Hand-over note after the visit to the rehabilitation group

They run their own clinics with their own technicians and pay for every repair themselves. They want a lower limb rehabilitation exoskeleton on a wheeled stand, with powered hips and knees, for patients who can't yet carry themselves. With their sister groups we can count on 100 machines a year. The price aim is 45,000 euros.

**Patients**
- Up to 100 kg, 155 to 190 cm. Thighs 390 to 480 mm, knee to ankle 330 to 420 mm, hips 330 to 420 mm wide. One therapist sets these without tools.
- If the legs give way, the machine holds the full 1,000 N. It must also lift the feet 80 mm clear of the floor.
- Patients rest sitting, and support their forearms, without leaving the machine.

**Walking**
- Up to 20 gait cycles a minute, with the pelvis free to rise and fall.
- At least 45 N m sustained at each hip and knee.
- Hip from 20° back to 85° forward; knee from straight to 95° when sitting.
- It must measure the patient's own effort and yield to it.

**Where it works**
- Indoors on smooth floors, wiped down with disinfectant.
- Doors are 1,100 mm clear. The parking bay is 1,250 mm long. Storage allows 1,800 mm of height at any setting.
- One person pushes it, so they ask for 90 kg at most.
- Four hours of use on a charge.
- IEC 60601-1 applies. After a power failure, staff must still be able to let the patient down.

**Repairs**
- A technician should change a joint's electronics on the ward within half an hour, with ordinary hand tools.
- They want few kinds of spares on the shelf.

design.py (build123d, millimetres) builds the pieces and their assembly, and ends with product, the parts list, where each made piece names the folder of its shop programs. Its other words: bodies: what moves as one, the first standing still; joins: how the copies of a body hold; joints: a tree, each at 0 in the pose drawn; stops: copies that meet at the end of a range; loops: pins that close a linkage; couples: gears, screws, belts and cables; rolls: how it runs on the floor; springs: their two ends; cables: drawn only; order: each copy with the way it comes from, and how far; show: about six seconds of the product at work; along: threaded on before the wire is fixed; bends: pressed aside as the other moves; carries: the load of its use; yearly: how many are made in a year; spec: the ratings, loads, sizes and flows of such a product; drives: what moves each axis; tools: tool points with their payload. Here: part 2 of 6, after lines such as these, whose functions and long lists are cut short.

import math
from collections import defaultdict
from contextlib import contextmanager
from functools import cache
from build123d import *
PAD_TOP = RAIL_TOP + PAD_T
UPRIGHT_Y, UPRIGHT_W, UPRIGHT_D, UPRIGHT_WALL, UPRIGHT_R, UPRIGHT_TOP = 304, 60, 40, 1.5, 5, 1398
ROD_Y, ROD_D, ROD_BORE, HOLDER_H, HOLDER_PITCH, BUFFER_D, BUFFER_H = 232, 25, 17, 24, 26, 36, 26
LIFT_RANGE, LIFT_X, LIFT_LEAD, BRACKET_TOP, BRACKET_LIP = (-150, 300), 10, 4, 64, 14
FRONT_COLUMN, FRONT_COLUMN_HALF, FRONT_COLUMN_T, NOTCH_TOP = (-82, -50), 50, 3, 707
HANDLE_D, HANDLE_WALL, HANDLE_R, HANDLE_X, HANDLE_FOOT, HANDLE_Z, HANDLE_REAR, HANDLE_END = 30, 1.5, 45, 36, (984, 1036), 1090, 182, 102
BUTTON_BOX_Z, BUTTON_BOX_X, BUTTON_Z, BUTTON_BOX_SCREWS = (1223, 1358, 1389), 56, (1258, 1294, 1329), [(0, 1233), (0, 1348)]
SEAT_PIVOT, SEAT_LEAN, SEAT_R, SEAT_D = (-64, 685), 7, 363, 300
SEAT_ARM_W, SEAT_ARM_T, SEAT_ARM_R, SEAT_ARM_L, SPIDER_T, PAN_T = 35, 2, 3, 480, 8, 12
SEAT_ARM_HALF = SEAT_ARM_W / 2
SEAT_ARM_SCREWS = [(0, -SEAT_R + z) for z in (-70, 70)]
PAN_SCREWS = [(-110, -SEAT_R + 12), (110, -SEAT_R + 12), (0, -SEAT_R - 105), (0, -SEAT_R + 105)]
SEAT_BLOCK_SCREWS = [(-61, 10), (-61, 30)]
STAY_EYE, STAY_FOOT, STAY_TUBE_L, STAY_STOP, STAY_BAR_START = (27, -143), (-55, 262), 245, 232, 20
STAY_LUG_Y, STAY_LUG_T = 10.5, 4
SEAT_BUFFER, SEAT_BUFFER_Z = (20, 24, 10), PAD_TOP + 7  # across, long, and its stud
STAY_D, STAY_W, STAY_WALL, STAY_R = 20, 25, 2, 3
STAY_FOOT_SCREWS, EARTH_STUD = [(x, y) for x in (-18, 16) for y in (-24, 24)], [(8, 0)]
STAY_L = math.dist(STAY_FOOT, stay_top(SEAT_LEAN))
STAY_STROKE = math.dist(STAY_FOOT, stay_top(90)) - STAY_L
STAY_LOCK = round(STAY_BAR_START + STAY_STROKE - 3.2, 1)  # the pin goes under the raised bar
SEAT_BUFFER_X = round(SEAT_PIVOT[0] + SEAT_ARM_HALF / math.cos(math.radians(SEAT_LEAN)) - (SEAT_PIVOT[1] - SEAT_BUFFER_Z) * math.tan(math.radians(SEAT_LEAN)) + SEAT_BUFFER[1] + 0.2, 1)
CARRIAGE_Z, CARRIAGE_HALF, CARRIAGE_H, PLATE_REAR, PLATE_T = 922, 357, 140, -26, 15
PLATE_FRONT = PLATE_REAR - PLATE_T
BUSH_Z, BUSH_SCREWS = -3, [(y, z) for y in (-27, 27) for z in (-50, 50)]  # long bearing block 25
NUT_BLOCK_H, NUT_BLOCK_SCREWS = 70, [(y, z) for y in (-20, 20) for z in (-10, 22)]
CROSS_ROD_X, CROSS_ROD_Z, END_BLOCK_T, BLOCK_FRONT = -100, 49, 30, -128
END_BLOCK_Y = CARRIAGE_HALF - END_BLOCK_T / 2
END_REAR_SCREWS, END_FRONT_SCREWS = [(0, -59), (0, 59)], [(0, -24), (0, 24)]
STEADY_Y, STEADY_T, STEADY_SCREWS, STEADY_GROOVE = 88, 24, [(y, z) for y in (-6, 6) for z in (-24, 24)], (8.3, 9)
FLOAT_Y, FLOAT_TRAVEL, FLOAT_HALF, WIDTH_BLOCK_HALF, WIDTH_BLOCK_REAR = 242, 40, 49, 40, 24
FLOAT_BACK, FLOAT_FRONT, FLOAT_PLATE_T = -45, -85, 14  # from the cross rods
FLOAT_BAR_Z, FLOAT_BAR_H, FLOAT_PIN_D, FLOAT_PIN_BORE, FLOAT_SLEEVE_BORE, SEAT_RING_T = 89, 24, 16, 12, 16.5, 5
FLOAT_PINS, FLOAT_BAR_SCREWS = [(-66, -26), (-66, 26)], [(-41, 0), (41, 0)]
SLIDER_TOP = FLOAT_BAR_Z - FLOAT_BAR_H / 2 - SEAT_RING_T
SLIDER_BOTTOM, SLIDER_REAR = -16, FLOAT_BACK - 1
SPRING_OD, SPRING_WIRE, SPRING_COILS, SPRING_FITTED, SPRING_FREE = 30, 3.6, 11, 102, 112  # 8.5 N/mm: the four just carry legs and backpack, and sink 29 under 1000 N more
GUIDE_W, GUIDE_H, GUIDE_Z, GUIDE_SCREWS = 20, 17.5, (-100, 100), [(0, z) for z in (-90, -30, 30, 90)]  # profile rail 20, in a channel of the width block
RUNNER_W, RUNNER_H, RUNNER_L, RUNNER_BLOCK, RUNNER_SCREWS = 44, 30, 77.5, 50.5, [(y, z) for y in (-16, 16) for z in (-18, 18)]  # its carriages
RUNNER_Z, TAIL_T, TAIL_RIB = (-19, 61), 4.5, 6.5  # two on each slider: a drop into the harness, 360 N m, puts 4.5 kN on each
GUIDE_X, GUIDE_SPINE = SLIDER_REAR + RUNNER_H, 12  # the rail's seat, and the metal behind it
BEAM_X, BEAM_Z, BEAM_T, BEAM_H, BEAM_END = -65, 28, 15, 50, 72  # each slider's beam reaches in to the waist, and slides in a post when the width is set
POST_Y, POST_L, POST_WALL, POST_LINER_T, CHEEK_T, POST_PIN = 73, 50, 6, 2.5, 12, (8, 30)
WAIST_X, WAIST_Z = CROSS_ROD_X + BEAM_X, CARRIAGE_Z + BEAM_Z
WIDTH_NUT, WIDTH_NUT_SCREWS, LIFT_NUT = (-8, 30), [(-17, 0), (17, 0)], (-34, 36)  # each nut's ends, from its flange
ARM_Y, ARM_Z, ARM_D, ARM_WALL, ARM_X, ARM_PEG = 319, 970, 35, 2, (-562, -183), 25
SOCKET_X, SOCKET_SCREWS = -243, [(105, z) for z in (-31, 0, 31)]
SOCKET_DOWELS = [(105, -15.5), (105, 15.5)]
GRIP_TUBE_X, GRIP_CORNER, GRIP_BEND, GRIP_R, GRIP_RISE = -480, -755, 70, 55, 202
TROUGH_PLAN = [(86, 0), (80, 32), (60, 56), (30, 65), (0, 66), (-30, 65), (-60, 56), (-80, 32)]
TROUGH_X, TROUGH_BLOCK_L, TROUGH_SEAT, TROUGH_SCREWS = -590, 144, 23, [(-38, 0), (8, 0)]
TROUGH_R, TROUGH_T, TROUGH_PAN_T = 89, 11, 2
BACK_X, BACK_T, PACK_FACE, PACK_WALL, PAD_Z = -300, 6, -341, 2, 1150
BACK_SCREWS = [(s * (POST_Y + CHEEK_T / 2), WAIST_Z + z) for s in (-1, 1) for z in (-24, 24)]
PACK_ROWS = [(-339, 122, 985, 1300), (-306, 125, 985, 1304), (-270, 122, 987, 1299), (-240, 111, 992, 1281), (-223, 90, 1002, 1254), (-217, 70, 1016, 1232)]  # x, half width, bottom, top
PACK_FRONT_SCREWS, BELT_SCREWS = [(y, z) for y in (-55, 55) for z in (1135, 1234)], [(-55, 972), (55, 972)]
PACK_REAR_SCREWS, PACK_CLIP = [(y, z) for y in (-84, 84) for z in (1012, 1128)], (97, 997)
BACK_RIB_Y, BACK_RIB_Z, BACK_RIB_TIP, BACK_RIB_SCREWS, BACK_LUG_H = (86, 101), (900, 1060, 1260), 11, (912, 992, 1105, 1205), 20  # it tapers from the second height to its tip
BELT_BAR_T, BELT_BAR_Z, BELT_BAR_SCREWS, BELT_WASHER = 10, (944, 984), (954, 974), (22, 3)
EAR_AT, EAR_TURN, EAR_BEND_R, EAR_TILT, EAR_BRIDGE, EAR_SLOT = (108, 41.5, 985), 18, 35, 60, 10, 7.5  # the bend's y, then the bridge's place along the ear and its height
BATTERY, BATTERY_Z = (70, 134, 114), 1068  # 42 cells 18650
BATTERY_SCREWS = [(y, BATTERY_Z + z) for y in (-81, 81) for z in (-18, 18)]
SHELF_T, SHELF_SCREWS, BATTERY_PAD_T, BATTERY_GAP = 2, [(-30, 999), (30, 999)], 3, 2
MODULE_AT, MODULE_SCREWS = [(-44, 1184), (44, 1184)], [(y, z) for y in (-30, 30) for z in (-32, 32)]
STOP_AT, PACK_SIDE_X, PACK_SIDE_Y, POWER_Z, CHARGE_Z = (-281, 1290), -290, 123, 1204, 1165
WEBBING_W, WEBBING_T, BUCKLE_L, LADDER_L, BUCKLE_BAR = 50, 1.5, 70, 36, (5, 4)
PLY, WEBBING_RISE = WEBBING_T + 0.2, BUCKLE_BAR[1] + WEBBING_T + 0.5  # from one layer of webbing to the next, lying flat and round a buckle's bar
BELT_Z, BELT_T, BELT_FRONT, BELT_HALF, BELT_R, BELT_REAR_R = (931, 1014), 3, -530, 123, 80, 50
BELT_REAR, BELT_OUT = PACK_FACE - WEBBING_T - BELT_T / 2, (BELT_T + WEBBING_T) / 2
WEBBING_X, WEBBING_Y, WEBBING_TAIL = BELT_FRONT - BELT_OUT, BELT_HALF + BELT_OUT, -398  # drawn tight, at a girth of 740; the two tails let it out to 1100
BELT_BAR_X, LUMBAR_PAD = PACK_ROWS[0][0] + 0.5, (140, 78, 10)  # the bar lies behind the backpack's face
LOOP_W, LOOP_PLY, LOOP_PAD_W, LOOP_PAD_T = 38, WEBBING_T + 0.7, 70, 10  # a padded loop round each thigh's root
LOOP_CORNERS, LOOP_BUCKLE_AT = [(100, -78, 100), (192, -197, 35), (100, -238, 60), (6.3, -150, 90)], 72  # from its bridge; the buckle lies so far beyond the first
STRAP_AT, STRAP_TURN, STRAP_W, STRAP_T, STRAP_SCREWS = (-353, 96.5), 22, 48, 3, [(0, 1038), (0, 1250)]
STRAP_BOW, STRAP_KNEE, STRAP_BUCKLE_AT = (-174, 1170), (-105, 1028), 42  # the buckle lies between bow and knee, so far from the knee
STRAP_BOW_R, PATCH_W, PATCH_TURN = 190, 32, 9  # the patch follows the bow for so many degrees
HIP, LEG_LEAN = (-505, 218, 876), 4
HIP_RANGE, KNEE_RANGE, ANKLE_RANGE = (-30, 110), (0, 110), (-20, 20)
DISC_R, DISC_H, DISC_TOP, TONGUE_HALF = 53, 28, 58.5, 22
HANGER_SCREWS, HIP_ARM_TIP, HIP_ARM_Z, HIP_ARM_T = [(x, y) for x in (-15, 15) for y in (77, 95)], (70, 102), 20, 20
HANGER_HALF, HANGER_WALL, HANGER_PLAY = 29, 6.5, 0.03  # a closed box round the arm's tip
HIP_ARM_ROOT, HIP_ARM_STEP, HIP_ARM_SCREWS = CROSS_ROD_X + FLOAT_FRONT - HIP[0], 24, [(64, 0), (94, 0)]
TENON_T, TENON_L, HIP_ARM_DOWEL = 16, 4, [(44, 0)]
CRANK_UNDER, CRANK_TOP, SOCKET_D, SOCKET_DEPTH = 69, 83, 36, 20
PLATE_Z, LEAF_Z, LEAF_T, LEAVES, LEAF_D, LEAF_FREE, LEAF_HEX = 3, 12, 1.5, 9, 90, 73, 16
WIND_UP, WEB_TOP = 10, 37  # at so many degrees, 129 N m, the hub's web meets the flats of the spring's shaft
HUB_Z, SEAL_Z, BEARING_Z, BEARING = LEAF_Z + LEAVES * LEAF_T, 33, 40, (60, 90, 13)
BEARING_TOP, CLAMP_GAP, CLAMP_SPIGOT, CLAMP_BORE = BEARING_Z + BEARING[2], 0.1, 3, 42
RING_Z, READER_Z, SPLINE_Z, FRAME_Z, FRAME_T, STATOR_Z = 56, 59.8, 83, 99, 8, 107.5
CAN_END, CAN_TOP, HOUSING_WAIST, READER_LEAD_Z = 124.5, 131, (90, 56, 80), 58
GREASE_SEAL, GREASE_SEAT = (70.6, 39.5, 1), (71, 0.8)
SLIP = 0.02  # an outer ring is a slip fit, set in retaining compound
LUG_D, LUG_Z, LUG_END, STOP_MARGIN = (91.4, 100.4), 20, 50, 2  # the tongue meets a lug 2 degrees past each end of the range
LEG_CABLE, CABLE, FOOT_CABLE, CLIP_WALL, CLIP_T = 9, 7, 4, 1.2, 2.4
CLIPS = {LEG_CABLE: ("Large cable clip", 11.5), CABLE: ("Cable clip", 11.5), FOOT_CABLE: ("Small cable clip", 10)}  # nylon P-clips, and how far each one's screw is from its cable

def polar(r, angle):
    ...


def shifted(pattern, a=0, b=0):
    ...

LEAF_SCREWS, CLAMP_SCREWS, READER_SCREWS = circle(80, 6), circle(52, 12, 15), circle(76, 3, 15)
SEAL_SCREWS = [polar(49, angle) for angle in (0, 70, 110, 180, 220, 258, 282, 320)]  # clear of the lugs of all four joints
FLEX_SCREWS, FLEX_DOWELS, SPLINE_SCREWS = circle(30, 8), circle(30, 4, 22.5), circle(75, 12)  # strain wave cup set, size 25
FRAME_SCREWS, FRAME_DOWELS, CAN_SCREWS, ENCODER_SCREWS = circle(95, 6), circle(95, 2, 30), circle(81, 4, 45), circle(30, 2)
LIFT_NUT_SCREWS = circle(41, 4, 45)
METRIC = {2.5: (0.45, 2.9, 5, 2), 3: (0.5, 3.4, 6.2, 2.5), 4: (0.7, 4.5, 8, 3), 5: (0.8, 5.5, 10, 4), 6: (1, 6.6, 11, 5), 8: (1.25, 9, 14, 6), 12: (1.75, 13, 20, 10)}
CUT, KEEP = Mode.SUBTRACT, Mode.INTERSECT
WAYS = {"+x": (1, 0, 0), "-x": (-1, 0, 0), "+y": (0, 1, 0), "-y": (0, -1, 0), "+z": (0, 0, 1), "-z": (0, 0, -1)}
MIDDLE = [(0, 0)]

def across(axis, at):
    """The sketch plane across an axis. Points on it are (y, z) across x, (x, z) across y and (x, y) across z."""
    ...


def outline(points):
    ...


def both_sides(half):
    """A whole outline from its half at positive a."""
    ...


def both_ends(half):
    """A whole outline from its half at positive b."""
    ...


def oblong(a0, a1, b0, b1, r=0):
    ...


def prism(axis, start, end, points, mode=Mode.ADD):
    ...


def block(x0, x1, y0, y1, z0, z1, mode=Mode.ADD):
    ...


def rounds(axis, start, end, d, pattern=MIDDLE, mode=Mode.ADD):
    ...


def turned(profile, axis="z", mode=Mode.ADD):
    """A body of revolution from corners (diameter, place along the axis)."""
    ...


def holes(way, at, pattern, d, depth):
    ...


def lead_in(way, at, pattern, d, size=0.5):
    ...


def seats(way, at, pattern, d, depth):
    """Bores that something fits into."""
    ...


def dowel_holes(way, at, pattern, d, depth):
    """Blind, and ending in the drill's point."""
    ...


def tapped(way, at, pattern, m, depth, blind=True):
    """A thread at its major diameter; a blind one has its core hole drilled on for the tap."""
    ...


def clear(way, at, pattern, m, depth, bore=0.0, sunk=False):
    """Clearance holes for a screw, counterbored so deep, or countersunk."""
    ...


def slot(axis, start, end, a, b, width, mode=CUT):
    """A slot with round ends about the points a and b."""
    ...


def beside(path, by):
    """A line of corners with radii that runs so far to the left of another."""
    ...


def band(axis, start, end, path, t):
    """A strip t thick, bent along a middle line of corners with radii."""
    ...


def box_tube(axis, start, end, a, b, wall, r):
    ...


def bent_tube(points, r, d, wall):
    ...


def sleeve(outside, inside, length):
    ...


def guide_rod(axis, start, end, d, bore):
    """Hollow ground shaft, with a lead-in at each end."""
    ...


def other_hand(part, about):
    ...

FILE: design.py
def make_button_box():
    def side(inset):
        return [(back, low + inset), (BUTTON_BOX_X - inset, low + inset), (BUTTON_BOX_X - inset, knee - inset / 4), (BUTTON_BOX_X - 15 - inset / 2, top - inset), (back, top - inset)]

    back, (low, knee, top) = UPRIGHT_D / 2, BUTTON_BOX_Z
    with BuildPart() as p:
        prism("y", -UPRIGHT_W / 2, UPRIGHT_W / 2, side(0))
        fillet([e for e in p.edges() if e.center().X > back + 1], 1.5)
        prism("y", 3 - UPRIGHT_W / 2, UPRIGHT_W / 2 - 3, side(3), CUT)
        rounds("x", back, BUTTON_BOX_X - 1, 11, BUTTON_BOX_SCREWS)
        clear("+x", BUTTON_BOX_X, BUTTON_BOX_SCREWS, 4, BUTTON_BOX_X - back, bore=BUTTON_BOX_X - back - 6)
        holes("+x", BUTTON_BOX_X, [(0, z) for z in BUTTON_Z], 16.3, 3)
        with Locations(DISPLAY_AT):
            Box(16, 36, 8, mode=CUT)
    return p.part


DISPLAY_AT = Pos(BUTTON_BOX_X - 7.5, 0, sum(BUTTON_BOX_Z[1:]) / 2) * Rot(0, math.degrees(math.atan2(BUTTON_BOX_Z[2] - BUTTON_BOX_Z[1], 15)), 0)


# ---------------------------------------------------------------- seat
def make_seat_block():
    front, rear, side = FRONT_COLUMN[0] + FRONT_COLUMN_T + 0.5, FRONT_COLUMN[1], FRONT_COLUMN_HALF - FRONT_COLUMN_T
    pivot, gap = (SEAT_PIVOT[0], SEAT_PIVOT[1] - NOTCH_TOP), SEAT_ARM_W / 2 + 0.5
    with BuildPart() as p:
        prism("z", 0, 40, both_ends([(rear, side), (front, side, 5)]))
        for s in (-1, 1):
            prism("y", s * gap, s * (gap + 9), [(front, 0), (front, pivot[1] - 14, 13), (rear, pivot[1] - 14, 13), (rear, 0)])
        seats("-y", -gap - 9, [pivot], 8.1, 9)
        tapped("-y", gap, [pivot], 6, 9, blind=False)
        for way, y in (("+y", side), ("-y", -side)):
            tapped(way, y, SEAT_BLOCK_SCREWS, 5, 12)
    return p.part


def make_seat_arm():
    half, t = SEAT_ARM_HALF, SEAT_ARM_T
    with BuildPart() as p:
        box_tube("z", -SEAT_ARM_L, 12, SEAT_ARM_W, SEAT_ARM_W, t, SEAT_ARM_R)
        holes("+y", half, MIDDLE, 8.3, SEAT_ARM_W)
        clear("-x", -half, SEAT_ARM_SCREWS + PAN_SCREWS[2:], 6, t)
        holes("+x", half, SEAT_ARM_SCREWS, 12, t)  # the spider's screws go in through these
    return p.part


def make_stay_lug():
    x, z = STAY_EYE
    with BuildPart() as p:
        prism("y", 0, STAY_LUG_T, [(SEAT_ARM_HALF, z - 22), (x + 10, z - 9, 9), (x + 10, z + 9, 9), (SEAT_ARM_HALF, z + 22)])
        holes("+y", STAY_LUG_T, [STAY_EYE], 8.3, STAY_LUG_T)
    return p.part


def make_seat_spider():
    mid = -SEAT_R + 12
    with BuildPart() as p:
        prism("x", -SEAT_ARM_HALF - SPIDER_T, -SEAT_ARM_HALF, both_sides([(18, -SEAT_R - 125, 5), (18, mid - 13, 8), (140, mid - 13, 3), (140, mid + 13, 3), (18, mid + 13, 8), (18, -SEAT_R + 125, 5)]))
        tapped("+x", -SEAT_ARM_HALF, SEAT_ARM_SCREWS, 6, SPIDER_T, blind=False)
        tapped("+x", -SEAT_ARM_HALF, PAN_SCREWS, 5, SPIDER_T, blind=False)
    return p.part


def make_seat_pan():
    with BuildPart() as p:
        rounds("x", -PAN_T, 0, SEAT_D)
        clear("-x", -PAN_T, shifted(PAN_SCREWS, 0, SEAT_R), 5, PAN_T, sunk=True)
        holes("-x", -PAN_T, shifted(SEAT_ARM_SCREWS, 0, SEAT_R), 12, PAN_T)  # over the tips of the spider's screws
    return p.part


def make_seat_cushion():
    with BuildPart() as p:
        turned([(0, 0), (SEAT_D - 4, 0), (SEAT_D - 24, 28, 30), (SEAT_D / 2, 42, 300), (0, 42)])
    return p.part


def make_stay_foot():
    x, z = STAY_FOOT[0], STAY_FOOT[1] - PAD_TOP
    with BuildPart() as p:
        prism("z", 0, 14, both_ends([(28, 35, 6), (x - 12, 35, 6), (SEAT_BUFFER_X, 14, 6)]))
        for s in (-1, 1):
            prism("y", s * 13, s * 22, [(x - 12, 14), (x - 12, z + 12, 11), (x + 12, z + 12, 11), (x + 12, 14)])
        seats("-y", -22, [(x, z)], 8.1, 9)
        tapped("-y", 13, [(x, z)], 6, 9, blind=False)
        clear("+z", 14, STAY_FOOT_SCREWS, 6, 14, bore=6.5)
        tapped("+z", 14, EARTH_STUD, 6, 14, blind=False)
        tapped("-x", SEAT_BUFFER_X, [(0, SEAT_BUFFER_Z - PAD_TOP)], 6, 12)
    return p.part


def make_stay_tube():
    with BuildPart() as p:
        box_tube("z", -12, STAY_TUBE_L, STAY_D, STAY_W, STAY_WALL, STAY_R)
        for z, d in ((0, 8.1), (STAY_STOP, 6), (STAY_LOCK, 6.1)):
            holes("+y", STAY_W / 2, [(0, z)], d, STAY_W)
        slot("x", STAY_D / 2 - STAY_WALL, STAY_D / 2, (0, 45), (0, 75), 9)
    return p.part


def make_stay_bar():
    with BuildPart() as p:
        prism("y", -10, 10, [(-7.5, STAY_BAR_START), (7.5, STAY_BAR_START), (7.5, STAY_L + 9, 7), (-7.5, STAY_L + 9, 7)])
        holes("+y", 10, [(0, STAY_L)], 8.1, 20)
        slot("y", -10, 10, (0, STAY_STOP - STAY_STROKE + 0.25), (0, STAY_STOP + 1), 6.5)
    return p.part


# ---------------------------------------------------------------- carriage
CROSS_RODS = [(CROSS_ROD_X, -CROSS_ROD_Z), (CROSS_ROD_X, CROSS_ROD_Z)]


def make_carriage_plate():
    half = CARRIAGE_H / 2
    with BuildPart() as p:
        prism("x", PLATE_FRONT, PLATE_REAR, both_sides([(115, -50, 30), (170, -half, 30), (CARRIAGE_HALF, -half, 8), (CARRIAGE_HALF, half, 8), (170, half, 30), (115, 50, 30)]))
        clear("-x", PLATE_FRONT, NUT_BLOCK_SCREWS, 8, PLATE_T, bore=9)
        slot("x", PLATE_FRONT, PLATE_REAR, (40, 25), (62, 25), 14)  # for the lift's cable
        for s in (-1, 1):
            prism("x", PLATE_FRONT, PLATE_REAR, oblong(s * ROD_Y - 19, s * ROD_Y + 19, BUSH_Z - 38, BUSH_Z + 38, 10), CUT)  # the bush block bridges it
            clear("-x", PLATE_FRONT, shifted(BUSH_SCREWS, s * ROD_Y, BUSH_Z), 8, PLATE_T)
            clear("+x", PLATE_REAR, shifted(STEADY_SCREWS, s * STEADY_Y), 6, PLATE_T, bore=7)
            clear("+x", PLATE_REAR, shifted(END_REAR_SCREWS, s * END_BLOCK_Y), 8, PLATE_T, bore=9)
            tapped("-x", PLATE_FRONT, shifted(END_FRONT_SCREWS, s * END_BLOCK_Y), 6, PLATE_T, blind=False)
    return p.part


def make_nut_block():
    half = NUT_BLOCK_H / 2
    with BuildPart() as p:
        prism("z", -half, half, both_ends([(PLATE_REAR, 30), (37, 30, 12)]))
        prism("z", 1, half, oblong(4, 60, -19, 60, 10.5), CUT)  # to save weight; the side that the limit switches see is left whole
        seats("-z", -half, [(LIFT_X, 0)], 30.25, NUT_BLOCK_H)
        tapped("-z", -half, shifted(LIFT_NUT_SCREWS, LIFT_X), 5, 12)
        tapped("-x", PLATE_REAR, NUT_BLOCK_SCREWS, 8, 16)
    return p.part


def make_end_block():
    half = END_BLOCK_T / 2
    with BuildPart() as p:
        prism("x", BLOCK_FRONT, PLATE_FRONT, oblong(-half, half, -CARRIAGE_H / 2, CARRIAGE_H / 2, 8))
        seats("+y", half, CROSS_RODS, ROD_D + 0.02, END_BLOCK_T)
        lead_in("-y", -half, CROSS_RODS, ROD_D + 0.02)
        holes("+y", half, [(CROSS_ROD_X, 0)], 19, END_BLOCK_T)
        holes("+y", half, [(CROSS_ROD_X, 0)], 28, 10)
        seats("-y", -half, [(CROSS_ROD_X, 0)], 24 + SLIP, 6)
        clear("-x", BLOCK_FRONT, END_FRONT_SCREWS, 6, PLATE_FRONT - BLOCK_FRONT, bore=20)
        tapped("-x", BLOCK_FRONT, [(0, z) for _, z in CROSS_RODS], 8, 20, blind=False)
        holes("-x", BLOCK_FRONT, [(0, z) for _, z in CROSS_RODS], METRIC[6][2], 3)
        holes("+x", PLATE_FRONT, [(0, z) for z in (-41, 0, 41)], 22, 34)  # to save weight
        tapped("+x", PLATE_FRONT, END_REAR_SCREWS, 8, 16)
    return p.part


def make_rod_steady():
    """It steadies the cross rods, and its groove keeps the waist in the middle"""
    half, (groove, deep) = STEADY_T / 2, STEADY_GROOVE
    with BuildPart() as p:
        prism("y", -half, half, both_ends([(PLATE_FRONT, 36), (-62, 36, 12), (-86, 68, 14), (BLOCK_FRONT, 68, 14)]))
        slot("y", -half, half, (CROSS_ROD_X, 0), (0, 0), 24)
        block(BLOCK_FRONT, BLOCK_FRONT + deep, -groove / 2, groove / 2, -CARRIAGE_H, CARRIAGE_H, CUT)
        seats("+y", half, CROSS_RODS, ROD_D + 0.1, STEADY_T)
        lead_in("-y", -half, CROSS_RODS, ROD_D + 0.1)
        tapped("+x", PLATE_FRONT, STEADY_SCREWS, 6, 14)
    return p.part


def round_beam(gap, r=0):
    return oblong(-BEAM_T / 2 - gap, BEAM_T / 2 + gap, -BEAM_H / 2 - gap, BEAM_H / 2 + gap, r)


POST_PIN_X = BLOCK_FRONT + STEADY_GROOVE[1] - 1 - POST_PIN[1] - WAIST_X


def make_waist_post():
    """From the beam's middle line. It slides on a slider's beam, and reaches forward to the back plate"""
    wall, front, nose = POST_LINER_T + POST_WALL, BACK_X - WAIST_X, POST_PIN_X + POST_PIN[1] / 2
    top = BEAM_H / 2 + wall
    with BuildPart() as p:
        prism("y", POST_Y, POST_Y + POST_L, round_beam(wall, 6))
        prism("y", POST_Y, POST_Y + CHEEK_T, oblong(front, 0, -top, top))
        prism("y", POST_Y, STEADY_Y + 9, both_ends([(0, 21), (BEAM_T / 2 + wall, 21), (BEAM_T / 2 + wall, 10, 6), (nose, 10, 4)]))
        prism("y", POST_Y, POST_Y + CHEEK_T, oblong(front + 24, -28, 11 - top, top - 11, 12), CUT)
        prism("y", POST_Y, POST_Y + POST_L, round_beam(POST_LINER_T + 0.1, 5.5), CUT)
        tapped("-x", front, [(y, z - WAIST_Z) for y, z in BACK_SCREWS if y > 0], 6, 16)
        dowel_holes("+x", nose, [(STEADY_Y, 0)], POST_PIN[0] - 0.01, nose - POST_PIN_X)
    return p.part


def make_post_liner():
    """Its flange lies on the post's outer face"""
    end = POST_Y + POST_L
    with BuildPart() as p:
        prism("y", POST_Y, end, round_beam(POST_LINER_T, 5.5))
        prism("y", end, end + 2, round_beam(POST_LINER_T + 4, 6))
        prism("y", POST_Y, end + 2, round_beam(0.2), CUT)
        loft([across("y", y) * outline(round_beam(gap)) for y, gap in ((end, 0.2), (end + 2, 1.2))], mode=CUT)
    return p.part


def make_cross_rod():
    with BuildPart() as p:
        guide_rod("y", -CARRIAGE_HALF, CARRIAGE_HALF, ROD_D, ROD_BORE)
    return p.part

def make_width_block():
    back, top, body, channel = FLOAT_BACK + FLOAT_PLATE_T, FLOAT_BAR_Z + FLOAT_BAR_H / 2, 70, RUNNER_W / 2 + 1
    with BuildPart() as p:
        prism("x", FLOAT_BACK, back, oblong(-FLOAT_HALF, FLOAT_HALF, -top, top, 8))
        prism("y", -WIDTH_BLOCK_HALF, WIDTH_BLOCK_HALF, both_ends([(back, body), (WIDTH_BLOCK_REAR, body, 12)]))
        prism("x", back, GUIDE_X + GUIDE_SPINE, both_sides(both_ends([(channel + 7, top), (channel + 7, body, 7.5), (WIDTH_BLOCK_HALF, body)])))  # behind the rail's ends
        block(FLOAT_BACK, GUIDE_X - 4, -channel, channel, -top, top, CUT)  # for the float's carriages and their rail
        block(FLOAT_BACK, GUIDE_X, -GUIDE_W / 2 - 0.05, GUIDE_W / 2 + 0.05, -top, top, CUT)
        seats("+y", WIDTH_BLOCK_HALF, [(0, z) for _, z in CROSS_RODS], 28, 2 * WIDTH_BLOCK_HALF)
        lead_in("-y", -WIDTH_BLOCK_HALF, [(0, z) for _, z in CROSS_RODS], 28)
        seats("-y", -WIDTH_BLOCK_HALF, MIDDLE, 24.5, 2 * WIDTH_BLOCK_HALF)
        tapped("-y", -WIDTH_BLOCK_HALF, WIDTH_NUT_SCREWS, 4, 10)
        tapped("-x", GUIDE_X, GUIDE_SCREWS[1:3], 5, GUIDE_SPINE + 0.5)
        tapped("-x", GUIDE_X, GUIDE_SCREWS[::3], 5, GUIDE_SPINE, blind=False)
        for s in (-1, 1):
            block(2, WIDTH_BLOCK_REAR, -FLOAT_HALF, FLOAT_HALF, s * 16.5, s * 31.5, CUT)  # to save weight
            tapped("-x", FLOAT_BACK, shifted(FLOAT_BAR_SCREWS, 0, s * FLOAT_BAR_Z), 6, FLOAT_PLATE_T, blind=False)
            tapped("+y", FLOAT_HALF, shifted(SOCKET_SCREWS, SOCKET_X - CROSS_ROD_X, s * (ARM_Z - CARRIAGE_Z)), 8, 15)
            holes("+y", FLOAT_HALF, shifted(SOCKET_DOWELS, SOCKET_X - CROSS_ROD_X, s * (ARM_Z - CARRIAGE_Z)), 5.99, 8)
    return p.part


def make_float_bar():
    half = FLOAT_BAR_H / 2
    with BuildPart() as p:
        prism("x", FLOAT_FRONT, FLOAT_BACK, oblong(-FLOAT_HALF, FLOAT_HALF, -half, half, 10))
        block(SLIDER_REAR - TAIL_T - 0.5, FLOAT_BACK, -RUNNER_W / 2 - 1, RUNNER_W / 2 + 1, -half, half, CUT)  # the slider's tails pass
        block(-64, FLOAT_BACK, -TAIL_RIB - 3.5, TAIL_RIB + 3.5, -half, half, CUT)
        holes("-x", FLOAT_FRONT, [(0, GUIDE_SCREWS[-1][1] - FLOAT_BAR_Z)], METRIC[6][2], FLOAT_BACK - FLOAT_FRONT)  # over the rail's end screw
        seats("+z", half, FLOAT_PINS, FLOAT_PIN_D + 0.02, FLOAT_BAR_H)
        lead_in("-z", -half, FLOAT_PINS, FLOAT_PIN_D + 0.02)
        clear("-x", FLOAT_FRONT, FLOAT_BAR_SCREWS, 6, FLOAT_BACK - FLOAT_FRONT, bore=8)
        tapped("-x", FLOAT_FRONT, [(y, 0) for _, y in FLOAT_PINS], 5, 16, blind=False)
    return p.part


def make_float_pin():
    """It guides a spring; the rail takes the overhung load."""
    with BuildPart() as p:
        guide_rod("z", 0, 2 * FLOAT_BAR_Z + FLOAT_BAR_H, FLOAT_PIN_D, FLOAT_PIN_BORE)
    return p.part


def make_spring_seat():
    with BuildPart() as p:
        turned([(FLOAT_PIN_D + 0.2, 0), (SPRING_OD, 0), (SPRING_OD + 1, 0.5), (SPRING_OD + 1, SEAT_RING_T), (FLOAT_PIN_D + 0.2, SEAT_RING_T)])
    return p.part


def make_float_spring():
    return sleeve(SPRING_OD, SPRING_OD - 2 * SPRING_WIRE, SPRING_FITTED)


def make_float_sleeve():
    """It stands inside a spring, and is the slider's lower stop"""
    top, bore = SPRING_FITTED - FLOAT_TRAVEL, FLOAT_SLEEVE_BORE
    with BuildPart() as p:
        turned([(bore + 0.6, 0), (20.6, 0), (21.6, 0.5), (21.6, top - 0.5), (20.6, top), (bore + 0.6, top), (bore, top - 0.3), (bore, 0.3)])
    return p.part


def leg_frame(side):
    """The hip's frame in the product."""
    out = (0, side * math.cos(math.radians(LEG_LEAN)), -math.sin(math.radians(LEG_LEAN)))
    return Plane((HIP[0], side * HIP[1], HIP[2]), x_dir=(-side, 0, 0), z_dir=out).location


def on_slider(pattern):
    """Places on the hip arm's root, as they lie on the right slider's face."""
    return [(q.Y - FLOAT_Y, q.Z - CARRIAGE_Z) for q in ((leg_frame(1) * Pos(0, y, HIP_ARM_Z + z)).position for y, z in pattern)]


SLIDER_CAP_SCREWS = [(y, RUNNER_Z[1] + z) for y, z in RUNNER_SCREWS if z < 0]
SLIDER_SCREWS = [q for z in RUNNER_Z for q in shifted(RUNNER_SCREWS, 0, z) if q not in SLIDER_CAP_SCREWS]  # these are countersunk, to clear the springs


@cache
def make_right_slider():
    """A ribbed tail at each end, between the pins, reaches to the outer screws of its two carriages"""
    tails, face = (RUNNER_Z[0] - RUNNER_BLOCK / 2, RUNNER_Z[1] + RUNNER_BLOCK / 2), SLIDER_REAR - TAIL_T
    with BuildPart() as p:
        prism("x", FLOAT_FRONT, SLIDER_REAR, oblong(1 - FLOAT_HALF, FLOAT_HALF - 1, SLIDER_BOTTOM, SLIDER_TOP, 3))
        prism("x", BEAM_X - BEAM_T / 2, BEAM_X + BEAM_T / 2, oblong(BEAM_END - FLOAT_Y, 0, BEAM_Z - BEAM_H / 2, BEAM_Z + BEAM_H / 2, 3))
        prism("z", *tails, both_ends([(SLIDER_REAR, RUNNER_W / 2), (face, RUNNER_W / 2), (face, TAIL_RIB, 3.2), (-63, TAIL_RIB)]))
        prism("x", FLOAT_FRONT, FLOAT_FRONT + TENON_L, on_slider(oblong(0, 150, -TENON_T / 2 - 0.03, TENON_T / 2 + 0.03)), CUT)  # it sets the leg's lean
        seats("+z", SLIDER_TOP, FLOAT_PINS, FLOAT_PIN_D + 1, SLIDER_TOP - SLIDER_BOTTOM)
        holes("-z", SLIDER_BOTTOM, FLOAT_PINS, SPRING_OD + 1, SPRING_FITTED - SLIDER_TOP - SLIDER_BOTTOM)
        clear("+x", SLIDER_REAR, on_slider(HIP_ARM_SCREWS), 8, SLIDER_REAR - FLOAT_FRONT, bore=10)
        holes("-x", FLOAT_FRONT + TENON_L, on_slider(HIP_ARM_DOWEL), 6.02, 9)
        clear("-x", FLOAT_FRONT, SLIDER_CAP_SCREWS, 5, SLIDER_REAR - FLOAT_FRONT)
        holes("-x", FLOAT_FRONT, SLIDER_CAP_SCREWS, 9, face - FLOAT_FRONT)
        holes("-x", FLOAT_FRONT, [(y, z) for y, z in SLIDER_SCREWS if SLIDER_BOTTOM < z < SLIDER_TOP], 12.5, face - FLOAT_FRONT)
        holes("-x", FLOAT_FRONT, [(s * (FLOAT_HALF - 8), SLIDER_BOTTOM + 11) for s in (-1, 1)], 9, 4)
        clear("-x", face, SLIDER_SCREWS, 5, TAIL_T, sunk=True)
    return p.part


def make_left_slider():
    return other_hand(make_right_slider(), Plane.XZ)


def make_hip_arm():
    """Its root is stepped down to a tenon, which stands on the floor of the slider's groove."""
    (low, top), step, end = HIP_ARM_TIP, HIP_ARM_ROOT - HIP_ARM_STEP, HIP_ARM_ROOT + TENON_L
    with BuildPart() as p:
        prism("z", -HIP_ARM_T / 2, HIP_ARM_T / 2, [(-HANGER_HALF, low + 0.2, 2), (HANGER_HALF + 5, low + 0.2, 30), (end, 32), (end, 104), (step, 104), (step, 107.5), (HANGER_HALF + 5, top - 0.2), (-HANGER_HALF, top - 0.2, 2)])
        for s in (-1, 1):
            block(step, end, 0, 150, s * TENON_T / 2, s * HIP_ARM_T, CUT)
        tapped("+z", HIP_ARM_T / 2, HANGER_SCREWS, 6, HIP_ARM_T, blind=False)
        holes("+z", HIP_ARM_T / 2, [(HIP_ARM_ROOT - 14, 50)], 7, HIP_ARM_T)
        tapped("+x", end, HIP_ARM_SCREWS, 8, 24)
        dowel_holes("+x", end, HIP_ARM_DOWEL, 5.99, 8)
    return p.part


# ---------------------------------------------------------------- armrests
def make_arm_socket():
    inner = FLOAT_Y + FLOAT_HALF - ARM_Y
    with BuildPart() as p:
        prism("y", inner, inner + 17, both_ends([(115, 42, 5), (94, 42, 8), (70, 23, 12), (50, 23)]))
        turned([(0, 0), (41, 0), (41, 4), (43.5, 4), (43.5, 11), (46, 11), (46, 78), (0, 78)], "x")
        block(50, 78, inner, 0, -23, 23)
        seats("-x", 0, MIDDLE, ARM_D + 0.1, ARM_X[1] - SOCKET_X)
        clear("+y", inner + 17, SOCKET_SCREWS, 8, 17, bore=5)
        holes("-y", inner, SOCKET_DOWELS, 6.02, 9)
        holes("+y", 23, [(ARM_X[1] - ARM_PEG - SOCKET_X, 0)], 6, 46)
    return p.part


def make_arm_tube():
    """Each end is bonded in its bore. A pin goes through the rear one; in front, where the grip's tube slides, two screws stand in its wall."""
    length = ARM_X[1] - ARM_X[0]
    with BuildPart() as p:
        add(sleeve(ARM_D, ARM_D - 2 * ARM_WALL, length))
        holes("+y", ARM_D / 2, [(0, ARM_PEG)], 5.1, ARM_D)
        holes("+y", ARM_D / 2, [(0, length - ARM_PEG)], 6, ARM_D)
    return p.part


GRIP_TOP = (GRIP_CORNER - GRIP_TUBE_X - polar(GRIP_RISE, GRIP_BEND)[0], 0, polar(GRIP_RISE, GRIP_BEND)[1])
GRIP_PATH = [(0, 0, 0), (GRIP_CORNER - GRIP_TUBE_X, 0, 0), GRIP_TOP]


def make_grip_tube():
    with BuildPart() as p:
        bent_tube(GRIP_PATH, GRIP_R, HANDLE_D, HANDLE_WALL)
    return p.part


def make_trough_block():
    half = TROUGH_BLOCK_L / 2
    with BuildPart() as p:
        prism("x", -half, half, both_sides([(22, -23, 14), (22, TROUGH_SEAT + 3)]))
        rounds("x", -half, half, 2 * (TROUGH_R + TROUGH_PAN_T), [(0, TROUGH_SEAT + TROUGH_R + TROUGH_PAN_T)], CUT)
        rounds("x", -half - 13, -half, SOCKET_D)
        prism("y", -22, 22, [(-27, -24), (25, -24), (25, 16, 8), (-27, 16, 8)], CUT)
        seats("+x", half, MIDDLE, ARM_D + 0.1, TROUGH_X + half - ARM_X[0])
        seats("-x", -half - 13, MIDDLE, HANDLE_D + 0.25, TROUGH_BLOCK_L + 13)
        slot("z", -20, 0, (-half - 16, 0), (-half - 4, 0), 3.5)  # the clasp closes this slit
        tapped("+z", TROUGH_SEAT + 1, TROUGH_SCREWS, 5, 14, blind=False)
        tapped("+y", 22, [(-48, 0), (ARM_X[0] + ARM_PEG - TROUGH_X, 0)], 5, 44, blind=False)
    return p.part


TROUGH_PAN_PATH = both_sides([(46, 46 * math.tan(math.radians(25)) + TROUGH_R - (TROUGH_R + 1) / math.cos(math.radians(25))), (0, TROUGH_R - (TROUGH_R + 1) / math.cos(math.radians(25)), TROUGH_R + 1)])


def make_trough_pan():
    """The stiff insert under a trough's foam"""
    with BuildPart() as p:
        band("x", -48, 58, TROUGH_PAN_PATH, TROUGH_PAN_T)
        clear("+z", 1, TROUGH_SCREWS, 5, 4)
    return p.part


def make_forearm_trough():
    with BuildPart() as hollow:
        rounds("x", -110, 110, 2 * (TROUGH_R - TROUGH_T), [(0, TROUGH_R)])
        with BuildSketch(across("z", -5)):
            with BuildLine():
                Spline([(7 + x, y) for x, y in TROUGH_PLAN] + [(7 - x, -y) for x, y in TROUGH_PLAN], periodic=True)
            make_face()
        extrude(amount=80, mode=KEEP)
    with BuildPart() as p:
        thicken(hollow.faces().filter_by(GeomType.CYLINDER)[0], amount=TROUGH_T)
        fillet([e for e in p.edges() if e.length > 12], 4.5)
        holes("+z", 4, TROUGH_SCREWS, 11, 5)  # over the pan's screws
        holes("+z", TROUGH_T + 1, TROUGH_SCREWS, 4, TROUGH_T)
    return p.part


# ---------------------------------------------------------------- backpack
PACK_CLIP_SCREWS = [(s * (PACK_CLIP[0] - CLIPS[LEG_CABLE][1]), PACK_CLIP[1]) for s in (-1, 1)]


def on_ribs(heights, sides=(-1, 1)):
    return [(side * sum(BACK_RIB_Y) / 2, z) for side in sides for z in heights]


def make_back_plate():
    front, edge = BACK_X - BACK_T, BACK_RIB_Y[1] + 2
    with BuildPart() as p:
        prism("x", front, BACK_X, both_sides([(50, 778, 25), (124, 850, 60), (139, 925, 10), (edge, 941, 12), (edge, 1244, 25)]))
        for low, top in ((934, 978), (1019, 1117)):
            prism("x", front, BACK_X, oblong(-54, 54, low, top, 12), CUT)
        for y, z in MODULE_AT:
            prism("x", front, BACK_X, oblong(y - 24, y + 24, z - 27, z + 27, 8), CUT)
        prism("x", front, BACK_X, oblong(-30, 30, 1224, 1260, 6), CUT)  # for the stop button's contacts
        clear("-x", front, BACK_SCREWS, 6, BACK_T)
        clear("+x", BACK_X, on_ribs(BACK_RIB_SCREWS), 6, BACK_T, sunk=True)
        clear("-x", front, [q for at in MODULE_AT for q in shifted(MODULE_SCREWS, *at)], 3, BACK_T)
        tapped("-x", front, PACK_FRONT_SCREWS, 5, BACK_T, blind=False)
        tapped("-x", front, BATTERY_SCREWS + SHELF_SCREWS + PACK_REAR_SCREWS + PACK_CLIP_SCREWS, 4, BACK_T, blind=False)
    return p.part


def strap_frame(side):
    return Pos(STRAP_AT[0], side * STRAP_AT[1], 0) * Rot(0, 0, -side * STRAP_TURN)


def back_rib_section(side):
    """Its front edge is bevelled to the shoulder strap."""
    face = lambda y: STRAP_AT[0] + STRAP_T / 2 / math.cos(math.radians(STRAP_TURN)) + (y - STRAP_AT[1]) * math.tan(math.radians(STRAP_TURN))
    return [(BACK_X - BACK_T, side * y) for y in BACK_RIB_Y] + [(face(y), side * y) for y in BACK_RIB_Y[::-1]]


@cache
def make_right_back_rib():
    """It stiffens the back plate, and carries the belt's bar and both ends of a shoulder strap, on lugs through the backpack's face"""
    plate, root, (low, knee, top), air = BACK_X - BACK_T, BELT_BAR_X + BELT_BAR_T, BACK_RIB_Z, STRAP_AT[0] - 10
    (_, lower), (_, upper), half = *STRAP_SCREWS, BACK_LUG_H / 2
    with BuildPart() as p:
        prism("z", low, top, back_rib_section(1))
        prism("y", *BACK_RIB_Y, [(plate, low), (plate - BACK_RIB_TIP, low), (root, BELT_BAR_Z[0] - 4, 20), (root, lower - half, 8), (air, lower - half), (air, lower + half), (root, lower + half, 8), (root, knee + 20, 100),
                                 (plate - BACK_RIB_TIP - 4, upper - half, 8), (air, upper - half), (air, top), (plate, top)], KEEP)
        tapped("+x", plate, on_ribs(BACK_RIB_SCREWS, [1]), 6, root - air, blind=False)
        tapped("-x", root, on_ribs(BELT_BAR_SCREWS, [1]), 6, plate - root, blind=False)
        with Locations(strap_frame(1)):
            tapped("-x", STRAP_T / 2, STRAP_SCREWS, 5, 12)
    return p.part


def make_left_back_rib():
    return other_hand(make_right_back_rib(), Plane.XZ)


BATTERY_STRAP_T = 1.5
BATTERY_STRAP_PATH = both_ends([(BATTERY_STRAP_T / 2, 89), (BATTERY_STRAP_T / 2, BATTERY[1] / 2 + 1, 2.5), (BATTERY[0] + BATTERY_GAP + BATTERY_STRAP_T / 2, BATTERY[1] / 2 + 1, 2.5)])
SHELF_Z = BATTERY_Z - (BATTERY[2] + SHELF_T) / 2
SHELF_PATH = [(SHELF_T / 2, SHELF_Z - 18), (SHELF_T / 2, SHELF_Z, 3), (52, SHELF_Z)]


def make_battery_strap():
    with BuildPart() as p:
        band("z", -28, 28, BATTERY_STRAP_PATH, BATTERY_STRAP_T)
        clear("-x", 0, shifted(BATTERY_SCREWS, 0, -BATTERY_Z), 4, BATTERY_STRAP_T)
    return p.part


def make_battery_shelf():
    with BuildPart() as p:
        band("y", -42, 42, SHELF_PATH, SHELF_T)
        clear("-x", 0, SHELF_SCREWS, 4, SHELF_T)
    return p.part


def pack_skin(wall=0):
    def section(k, x, half, low, top):
        x -= wall * (k == len(PACK_ROWS) - 1) + wall / 2 * (k == len(PACK_ROWS) - 2)
        return across("x", x) * outline(both_sides([(half - wall, low + wall, 26 - wall), (half - wall, top - wall, 0.72 * half - wall)]))

    return Solid.make_loft([section(k, *row).outer_wire() for k, row in enumerate(PACK_ROWS)])


def pack_seam(gap=0.0):
    """All that lies in front of the seam between the backpack's shells."""
    return [(-400, 900), (-281 + gap, 900), (-281 + gap, 1105, 20), (-309 + gap, 1150, 20), (-309 + gap, 1400), (-400, 1400)]


def make_pack_front():
    """A cover: the harness hangs on the ribs behind it."""
    face, plate, (inner, outer) = PACK_FACE, BACK_X - BACK_T, BACK_RIB_Y
    shield = both_sides([(70, BELT_Z[0], 12), (139, 1012, 24), (123, 1075, 120), (123, 1170, 150), (135, 1236, 50), (100, 1307, 62)])
    with BuildSketch(across("x", face)) as piping:
        add(outline(shield))
        offset(amount=-4, mode=CUT)
        add(outline(oblong(-150, 150, BELT_Z[1] + 3, 1400)), mode=KEEP)
    with BuildPart() as p:
        add(pack_skin())
        add(pack_skin(PACK_WALL), mode=CUT)
        prism("y", -150, 150, pack_seam(), KEEP)
        block(plate - 0.3, -270, -105, 105, 970, 1004, CUT)  # the back plate and the cables leave below
        prism("x", face, BELT_BAR_X, shield)
        extrude(piping.sketch, amount=1.2, dir=WAYS["-x"])
        rounds("x", face + 2, plate, 13, PACK_FRONT_SCREWS)
        clear("-x", face, PACK_FRONT_SCREWS, 5, plate - face, bore=21)
        clear("-x", face, BELT_SCREWS, 6, BELT_BAR_X - face)
        for s in (-1, 1):  # for the ribs and their lugs
            block(BELT_BAR_X + BELT_BAR_T - 0.5, plate, s * (inner - 0.5), s * (outer + 0.5), 970, 1004, CUT)
            for _, z in STRAP_SCREWS:
                block(face, BELT_BAR_X, s * (inner - 0.5), s * (outer + 0.5), z - BACK_LUG_H / 2 - 0.5, z + BACK_LUG_H / 2 + 0.5, CUT)
    return p.part


def make_pack_rear():
    x, z = STOP_AT
    with BuildPart() as p:
        add(pack_skin())
        add(pack_skin(PACK_WALL), mode=CUT)
        with BuildPart():
            rounds("z", z - 3, z + 20, 46, [(x, 0)])
            rounds("y", -130, 3 - PACK_SIDE_Y, 30, [(PACK_SIDE_X, POWER_Z), (PACK_SIDE_X, CHARGE_Z)])
            slot("y", PACK_SIDE_Y - 2.5, 130, (PACK_SIDE_X, CHARGE_Z - 5), (PACK_SIDE_X, POWER_Z + 6), 24, Mode.ADD)
            add(pack_skin(PACK_WALL / 2), mode=KEEP)
        prism("y", -150, 150, pack_seam(0.3), CUT)
        with BuildPart():
            rounds("x", BACK_X, -215, 12, PACK_REAR_SCREWS)
            block(-262, -215, -16, 16, BATTERY_Z + BATTERY[2] / 2 + 0.5, BATTERY_Z + BATTERY[2] / 2 + 3.5)  # a rib over the battery
            add(pack_skin(PACK_WALL / 2), mode=KEEP)
        clear("+x", BACK_X + 90, PACK_REAR_SCREWS, 4, 90, bore=86)  # it comes off from behind, for the battery
        slot("x", PACK_ROWS[-1][0] - 0.8, PACK_ROWS[-1][0] + 2, (0, 1146), (0, 1174), 6)  # a narrow recess down its back
        rounds("z", z, z + 30, 40, [(x, 0)], CUT)
        holes("+z", z, [(x, 0)], 22.3, 10)
        side_holes = [(PACK_SIDE_X, POWER_Z), (PACK_SIDE_X, CHARGE_Z)]
        rounds("y", -135, -PACK_SIDE_Y, 25, side_holes, CUT)
        holes("-y", -PACK_SIDE_Y, side_holes, 16.3, 12)
        slot("y", PACK_SIDE_Y, 135, (PACK_SIDE_X, CHARGE_Z - 5), (PACK_SIDE_X, POWER_Z + 6), 18)  # seat of the service cover
        slot("y", PACK_SIDE_Y - 12, PACK_SIDE_Y, (PACK_SIDE_X, CHARGE_Z), (PACK_SIDE_X, POWER_Z), 10)
    return p.part


def make_back_pad():
    def plan(z, inset):
        return across("z", z) * outline(both_sides([(50 - inset / 2, -122 + inset, 20), (94 - inset, -85, 30), (94 - inset, 70, 40), (56 - inset / 2, 122 - inset, 25)]))

    high = 17
    with BuildPart() as p:
        loft([plan(0, 0), plan(7, 1), plan(high, 10)], ruled=True)
        for y in range(-104, 105, 8):  # fine ribs
            prism("x", -100, 100, [(y - 1.5, high), (y, high - 1), (y + 1.5, high)], CUT)
    return p.part


def round_bar(buckle, tail, ply=PLY):
    """Webbing that comes along a buckle's back, goes round its bar and lies back on itself: places along the strap from the buckle's middle, and out from it."""
    slit = buckle / 2 - 1.5 * BUCKLE_BAR[0]
    return [(slit, 0, 2.25), (slit, WEBBING_RISE, 2.25), (buckle / 2 + 3, WEBBING_RISE, 6), (buckle / 2 + 14, ply, 6), (buckle / 2 + tail, ply)]


def along_strap(u, v=0.0, *r):
    """A corner so far along a shoulder strap from its buckle toward its knee, and so far out."""
    way = (Vector(*STRAP_KNEE) - Vector(*STRAP_BOW)).normalized()
    q = Vector(*STRAP_KNEE) + way * (u - STRAP_BUCKLE_AT) + Vector(way.Y, -way.X) * v
    return (q.X, q.Y, *r)


BELT_PATH = both_ends([(BELT_FRONT, 1), (BELT_FRONT, BELT_HALF, BELT_R), (BELT_REAR, BELT_HALF, BELT_REAR_R)])
WEBBING_PATH = both_ends([(WEBBING_TAIL, WEBBING_Y + PLY), (WEBBING_X - WEBBING_RISE, WEBBING_Y + PLY, BELT_R + BELT_OUT + PLY), *[(WEBBING_X - v, u, r) for u, v, r in round_bar(BUCKLE_L, 0)[1::-1]],
                          (WEBBING_X, WEBBING_Y, BELT_R + BELT_OUT), (BELT_REAR + BELT_OUT, WEBBING_Y, BELT_REAR_R + BELT_OUT)])
EAR = Pos(BELT_BAR_X + BELT_BAR_T / 2, EAR_AT[0], 0) * Rot(0, 0, -EAR_TURN)  # the right ear runs along its y
BRIDGE = EAR * Pos(0, *EAR_AT[1:]) * Rot(EAR_TILT - 90, 0, 0)  # the slot runs along its y, and the loop hangs along its -z
BELT_BAR_PATH = both_ends([(EAR.position.X + polar(80, EAR_TURN)[1], EAR_AT[0] + polar(80, EAR_TURN)[0]), (EAR.position.X, EAR_AT[0], EAR_BEND_R)])


def along_loop(u, v=0.0, *r):
    """A corner so far down a leg loop's front from its buckle, and so far out."""
    way = (Vector(*LOOP_CORNERS[1][:2]) - Vector(*LOOP_CORNERS[0][:2])).normalized()
    q = Vector(*LOOP_CORNERS[0][:2]) + way * (u + LOOP_BUCKLE_AT) + Vector(-way.Y, way.X) * v
    return (q.X, q.Y, *r)


LOOP_EYE = [(a * LOOP_CORNERS[-1][0], b * LOOP_CORNERS[-1][0], 1.5 * WEBBING_T) for a, b in ((1, -1), (-1, -1), (-1, 1), (1, 1))]
LOOP_TAIL = beside([tuple((a + b) / 2 for a, b in zip(LOOP_EYE[-1][:2], LOOP_CORNERS[0])), LOOP_CORNERS[0], along_loop(0)], LOOP_PLY)[1::-1]  # it lets the loop out by 120
LOOP_PATH = [*[along_loop(*q) for q in round_bar(LADDER_L, 44, LOOP_PLY)[::-1]], *LOOP_CORNERS[1:], *LOOP_EYE, LOOP_CORNERS[0], *[along_loop(-u, v, *r) for u, v, *r in round_bar(LADDER_L, 0, LOOP_PLY)[:4]], *LOOP_TAIL]
LOOP_PAD_PATH = beside([along_loop(10), *LOOP_CORNERS[1:], (LOOP_CORNERS[-1][0], -105)], -(WEBBING_T + LOOP_PAD_T) / 2)
STRAP_PATH = [(0, STRAP_SCREWS[1][1] - 14), (0, 1292, 8), (-105, 1318, 70), (*STRAP_BOW, STRAP_BOW_R), along_strap(-2)]
STRAP_SHIFT = (STRAP_T - WEBBING_T) / 2
BOW_TURN = (Vector(*STRAP_BOW) - Vector(*STRAP_PATH[2][:2])).get_angle(Vector(*STRAP_KNEE) - Vector(*STRAP_BOW))
PATCH_CORNER = STRAP_BUCKLE_AT - math.dist(STRAP_BOW, STRAP_KNEE) + STRAP_BOW_R * (math.tan(math.radians(BOW_TURN / 2)) - math.tan(math.radians(PATCH_TURN / 2)))
PATCH_PATH = beside([along_strap(PATCH_CORNER - polar(17, PATCH_TURN)[0], -polar(17, PATCH_TURN)[1]), along_strap(PATCH_CORNER, 0, STRAP_BOW_R), along_strap(-LADDER_L / 2 - 0.2)], -(STRAP_T + WEBBING_T) / 2)
STRAP_END_PATH = [(STRAP_SHIFT, 1052), (STRAP_SHIFT, 1019, 6), along_strap(STRAP_BUCKLE_AT, STRAP_SHIFT, 14), *[along_strap(u, v + STRAP_SHIFT, *r) for u, v, *r in round_bar(LADDER_L, 0)[:2]],
                  along_strap(STRAP_BUCKLE_AT + 2, STRAP_SHIFT + WEBBING_RISE, 20), (-12, 1017)]


def make_waist_belt():
    """The padding inside the webbing; its ends part in front as the belt is let out."""
    with BuildPart() as p:
        band("z", *BELT_Z, BELT_PATH, BELT_T)
        holes("+x", PACK_FACE, BELT_SCREWS, BELT_WASHER[0] + 0.5, BELT_T + WEBBING_T)
    return p.part


def make_lumbar_pad():
    """It covers the belt's screws"""
    (wide, high, t), back = LUMBAR_PAD, BELT_REAR - BELT_T / 2
    with BuildPart() as p:
        prism("x", back - t, back, oblong(-wide / 2, wide / 2, BELT_SCREWS[0][1] - high / 2, BELT_SCREWS[0][1] + high / 2, 15))
    return p.part

def make_belt_bar():
    """The pelvic frame: the belt's webbing is screwed to its middle, and a leg loop hangs on the bridge over the slot in each ear"""
    half, (low, top), start, wide = BELT_BAR_T / 2, BELT_BAR_Z, 6, LOOP_W / 2 + 1
    on_ear = lambda y, z, *r: (*tuple((EAR.inverse() * BRIDGE * Pos(0, y, z)).position)[1:], *r)
    ear = [(start, low), (EAR_AT[1] + 9, low, 20), on_ear(wide + 9, EAR_BRIDGE / 2, 7), on_ear(-wide - 9, EAR_BRIDGE / 2, 7), (start + 1.5, top, 2), (start, top)]
    with BuildPart() as p:
        band("z", low, top, [(EAR.position.X, 0), BELT_BAR_PATH[1], tuple((EAR * Pos(0, start, 0)).position)[:2]], BELT_BAR_T)
        extrude(EAR * (across("x", -half) * outline(ear)), amount=BELT_BAR_T)
        extrude(BRIDGE * (across("x", -half) * outline(oblong(-wide, wide, -EAR_BRIDGE / 2 - EAR_SLOT, -EAR_BRIDGE / 2, 1))), amount=BELT_BAR_T, mode=CUT)
        mirror(about=Plane.XZ)
        clear("-x", BELT_BAR_X, on_ribs(BELT_BAR_SCREWS), 6, BELT_BAR_T, sunk=True)
        tapped("-x", BELT_BAR_X, BELT_SCREWS, 6, BELT_BAR_T, blind=False)
    return p.part


def webbing(axis, width, path):
    with BuildPart() as p:
        band(axis, -width / 2, width / 2, path, WEBBING_T)
    return p.part


def make_belt_webbing():
    """One length goes round the belt and through both halves of the buckle; it is screwed on at the back."""
    z = BELT_SCREWS[0][1]
    with BuildPart() as p:
        band("z", z - WEBBING_W / 2, z + WEBBING_W / 2, WEBBING_PATH, WEBBING_T)
        holes("+x", PACK_FACE, BELT_SCREWS, 7.5, WEBBING_T)
    return p.part


def make_leg_loop():
    """From its buckle it passes through the crotch and under the buttock, round the ear's bridge, and down over the hip to the buckle again"""
    return webbing("y", LOOP_W, LOOP_PATH)


def make_loop_pad():
    """Bonded inside a leg loop, where the patient sits on it"""
    with BuildPart() as p:
        band("y", -LOOP_PAD_W / 2, LOOP_PAD_W / 2, LOOP_PAD_PATH, LOOP_PAD_T)
    return p.part


def make_shoulder_strap():
    with BuildPart() as p:
        band("y", -STRAP_W / 2, STRAP_W / 2, STRAP_PATH, STRAP_T)
        clear("+x", STRAP_T / 2, STRAP_SCREWS[1:], 5, STRAP_T)
    return p.part


def make_strap_patch():
    """Sewn over a shoulder strap's end, above its buckle."""
    return webbing("y", PATCH_W, PATCH_PATH)


def make_strap_end():
    """A shoulder strap's lower end, which is drawn through its buckle by the tail."""
    with BuildPart() as p:
        band("y", -STRAP_W / 2, STRAP_W / 2, STRAP_END_PATH, WEBBING_T)
        clear("+x", STRAP_T / 2, STRAP_SCREWS[:1], 5, WEBBING_T)
    return p.part


# ---------------------------------------------------------------- the drive in each pod
def make_gear_housing():
    bore, face, top, (waist, low, high) = BEARING[1], BEARING_Z + CLAMP_GAP, FRAME_Z, HOUSING_WAIST
    with BuildPart() as p:
        turned([(bore + 1, face), (106, face), (106, low), (waist, low), (waist, high), (104, high), (104, top), (86, top), (85, top - 0.5), (85, SPLINE_Z), (66, SPLINE_Z),
                (66, READER_Z + GREASE_SEAT[1]), (GREASE_SEAT[0], READER_Z + GREASE_SEAT[1]), (GREASE_SEAT[0], READER_Z), (82, READER_Z), (82, BEARING_TOP), (bore, BEARING_TOP), (bore, face + 0.5)])
        tapped("-z", face, SEAL_SCREWS, 3, low - face, blind=False)
        tapped("-z", READER_Z, READER_SCREWS, 2.5, 6)
        tapped("+z", SPLINE_Z, SPLINE_SCREWS, 4, 8)
        tapped("+z", top, FRAME_SCREWS, 4, 10)
        holes("+z", top, FRAME_DOWELS, 3.99, 7)
        holes("-y", -waist / 2, [(0, READER_LEAD_Z)], 3.2, 5)  # the reader's lead is potted in this
    return p.part


def make_seal_ring(sense, reach):
    """It clamps the output bearing and holds the lip seal; its two lugs end the joint's range. sense is 1 where the joint flexes clockwise about Z."""
    root = TONGUE_HALF / math.tan(math.radians(LUG_END))
    with BuildSketch(across("z", LUG_Z)) as lugs:
        for way, end in zip((-1, 1), reach):
            with Locations(Rot(0, 0, sense * (end + way * STOP_MARGIN))):
                add(outline([(-sense * way * x, y) for x, y in ((TONGUE_HALF, root), (TONGUE_HALF, 70), polar(80, 90 - LUG_END))]))
        Circle(LUG_D[1] / 2, mode=KEEP)
        Circle(LUG_D[0] / 2, mode=CUT)
    with BuildPart() as p:
        turned([(79, SEAL_Z), (105, SEAL_Z), (106, SEAL_Z + 0.5), (106, BEARING_Z), (76, BEARING_Z), (76, SEAL_Z + 5), (78, SEAL_Z + 5), (78, SEAL_Z + 0.5)])
        extrude(lugs.sketch, amount=SEAL_Z - LUG_Z, dir=WAYS["+z"])
        clear("-z", SEAL_Z, SEAL_SCREWS, 3, BEARING_Z - SEAL_Z, bore=3.2)
    return p.part


def make_left_hip_seal_ring():
    return make_seal_ring(1, HIP_RANGE)


def make_right_hip_seal_ring():
    return make_seal_ring(-1, HIP_RANGE)


def make_left_knee_seal_ring():
    return make_seal_ring(-1, KNEE_RANGE)


def make_right_knee_seal_ring():
    return make_seal_ring(1, KNEE_RANGE)


def make_output_hub():
    """The window in its web lets the spring's shaft wind up either way, and no further."""
    top = BEARING_TOP - CLAMP_SPIGOT - CLAMP_GAP
    with BuildPart() as p:
        turned([(LEAF_FREE, HUB_Z), (LEAF_D, HUB_Z), (LEAF_D, SEAL_Z - 1), (70, SEAL_Z - 1), (70, BEARING_Z - 0.6), (68.8, BEARING_Z), (BEARING[0] - 0.02, BEARING_Z), (BEARING[0] - 0.02, top - 0.5),
                (BEARING[0] - 1, top), (43.5, top), (43.5, 46), (38, 46), (37 + SLIP, 45.5), (37 + SLIP, 39), (33, 39), (33, WEB_TOP), (0, WEB_TOP), (0, HUB_Z + 1), (LEAF_FREE, HUB_Z + 1)])
        with BuildSketch(across("z", HUB_Z)) as window:
            for way in (-1, 1):
                RectangleRounded(27, LEAF_HEX + 0.1, 3.2, rotation=way * WIND_UP)
        extrude(window.sketch, amount=WEB_TOP - HUB_Z, mode=CUT)
        tapped("-z", HUB_Z, LEAF_SCREWS, 5, SEAL_Z - 1 - HUB_Z, blind=False)
        tapped("+z", top, CLAMP_SCREWS, 4, 10.5)
    return p.part


def make_hub_clamp():
    """It holds the leg's side moment on the output bearing; its spigot centres it in the inner ring."""
    low, seat, top = BEARING_TOP - CLAMP_SPIGOT, BEARING[0] - 0.04, RING_Z + 0.5
    with BuildPart() as p:
        turned([(CLAMP_BORE, low), (seat - 1, low), (seat, low + 0.5), (seat, BEARING_TOP), (69, BEARING_TOP), (69, RING_Z), (62, RING_Z), (62, top), (CLAMP_BORE, top)])
        clear("+z", top, CLAMP_SCREWS, 4, top - low, sunk=True)
    return p.part
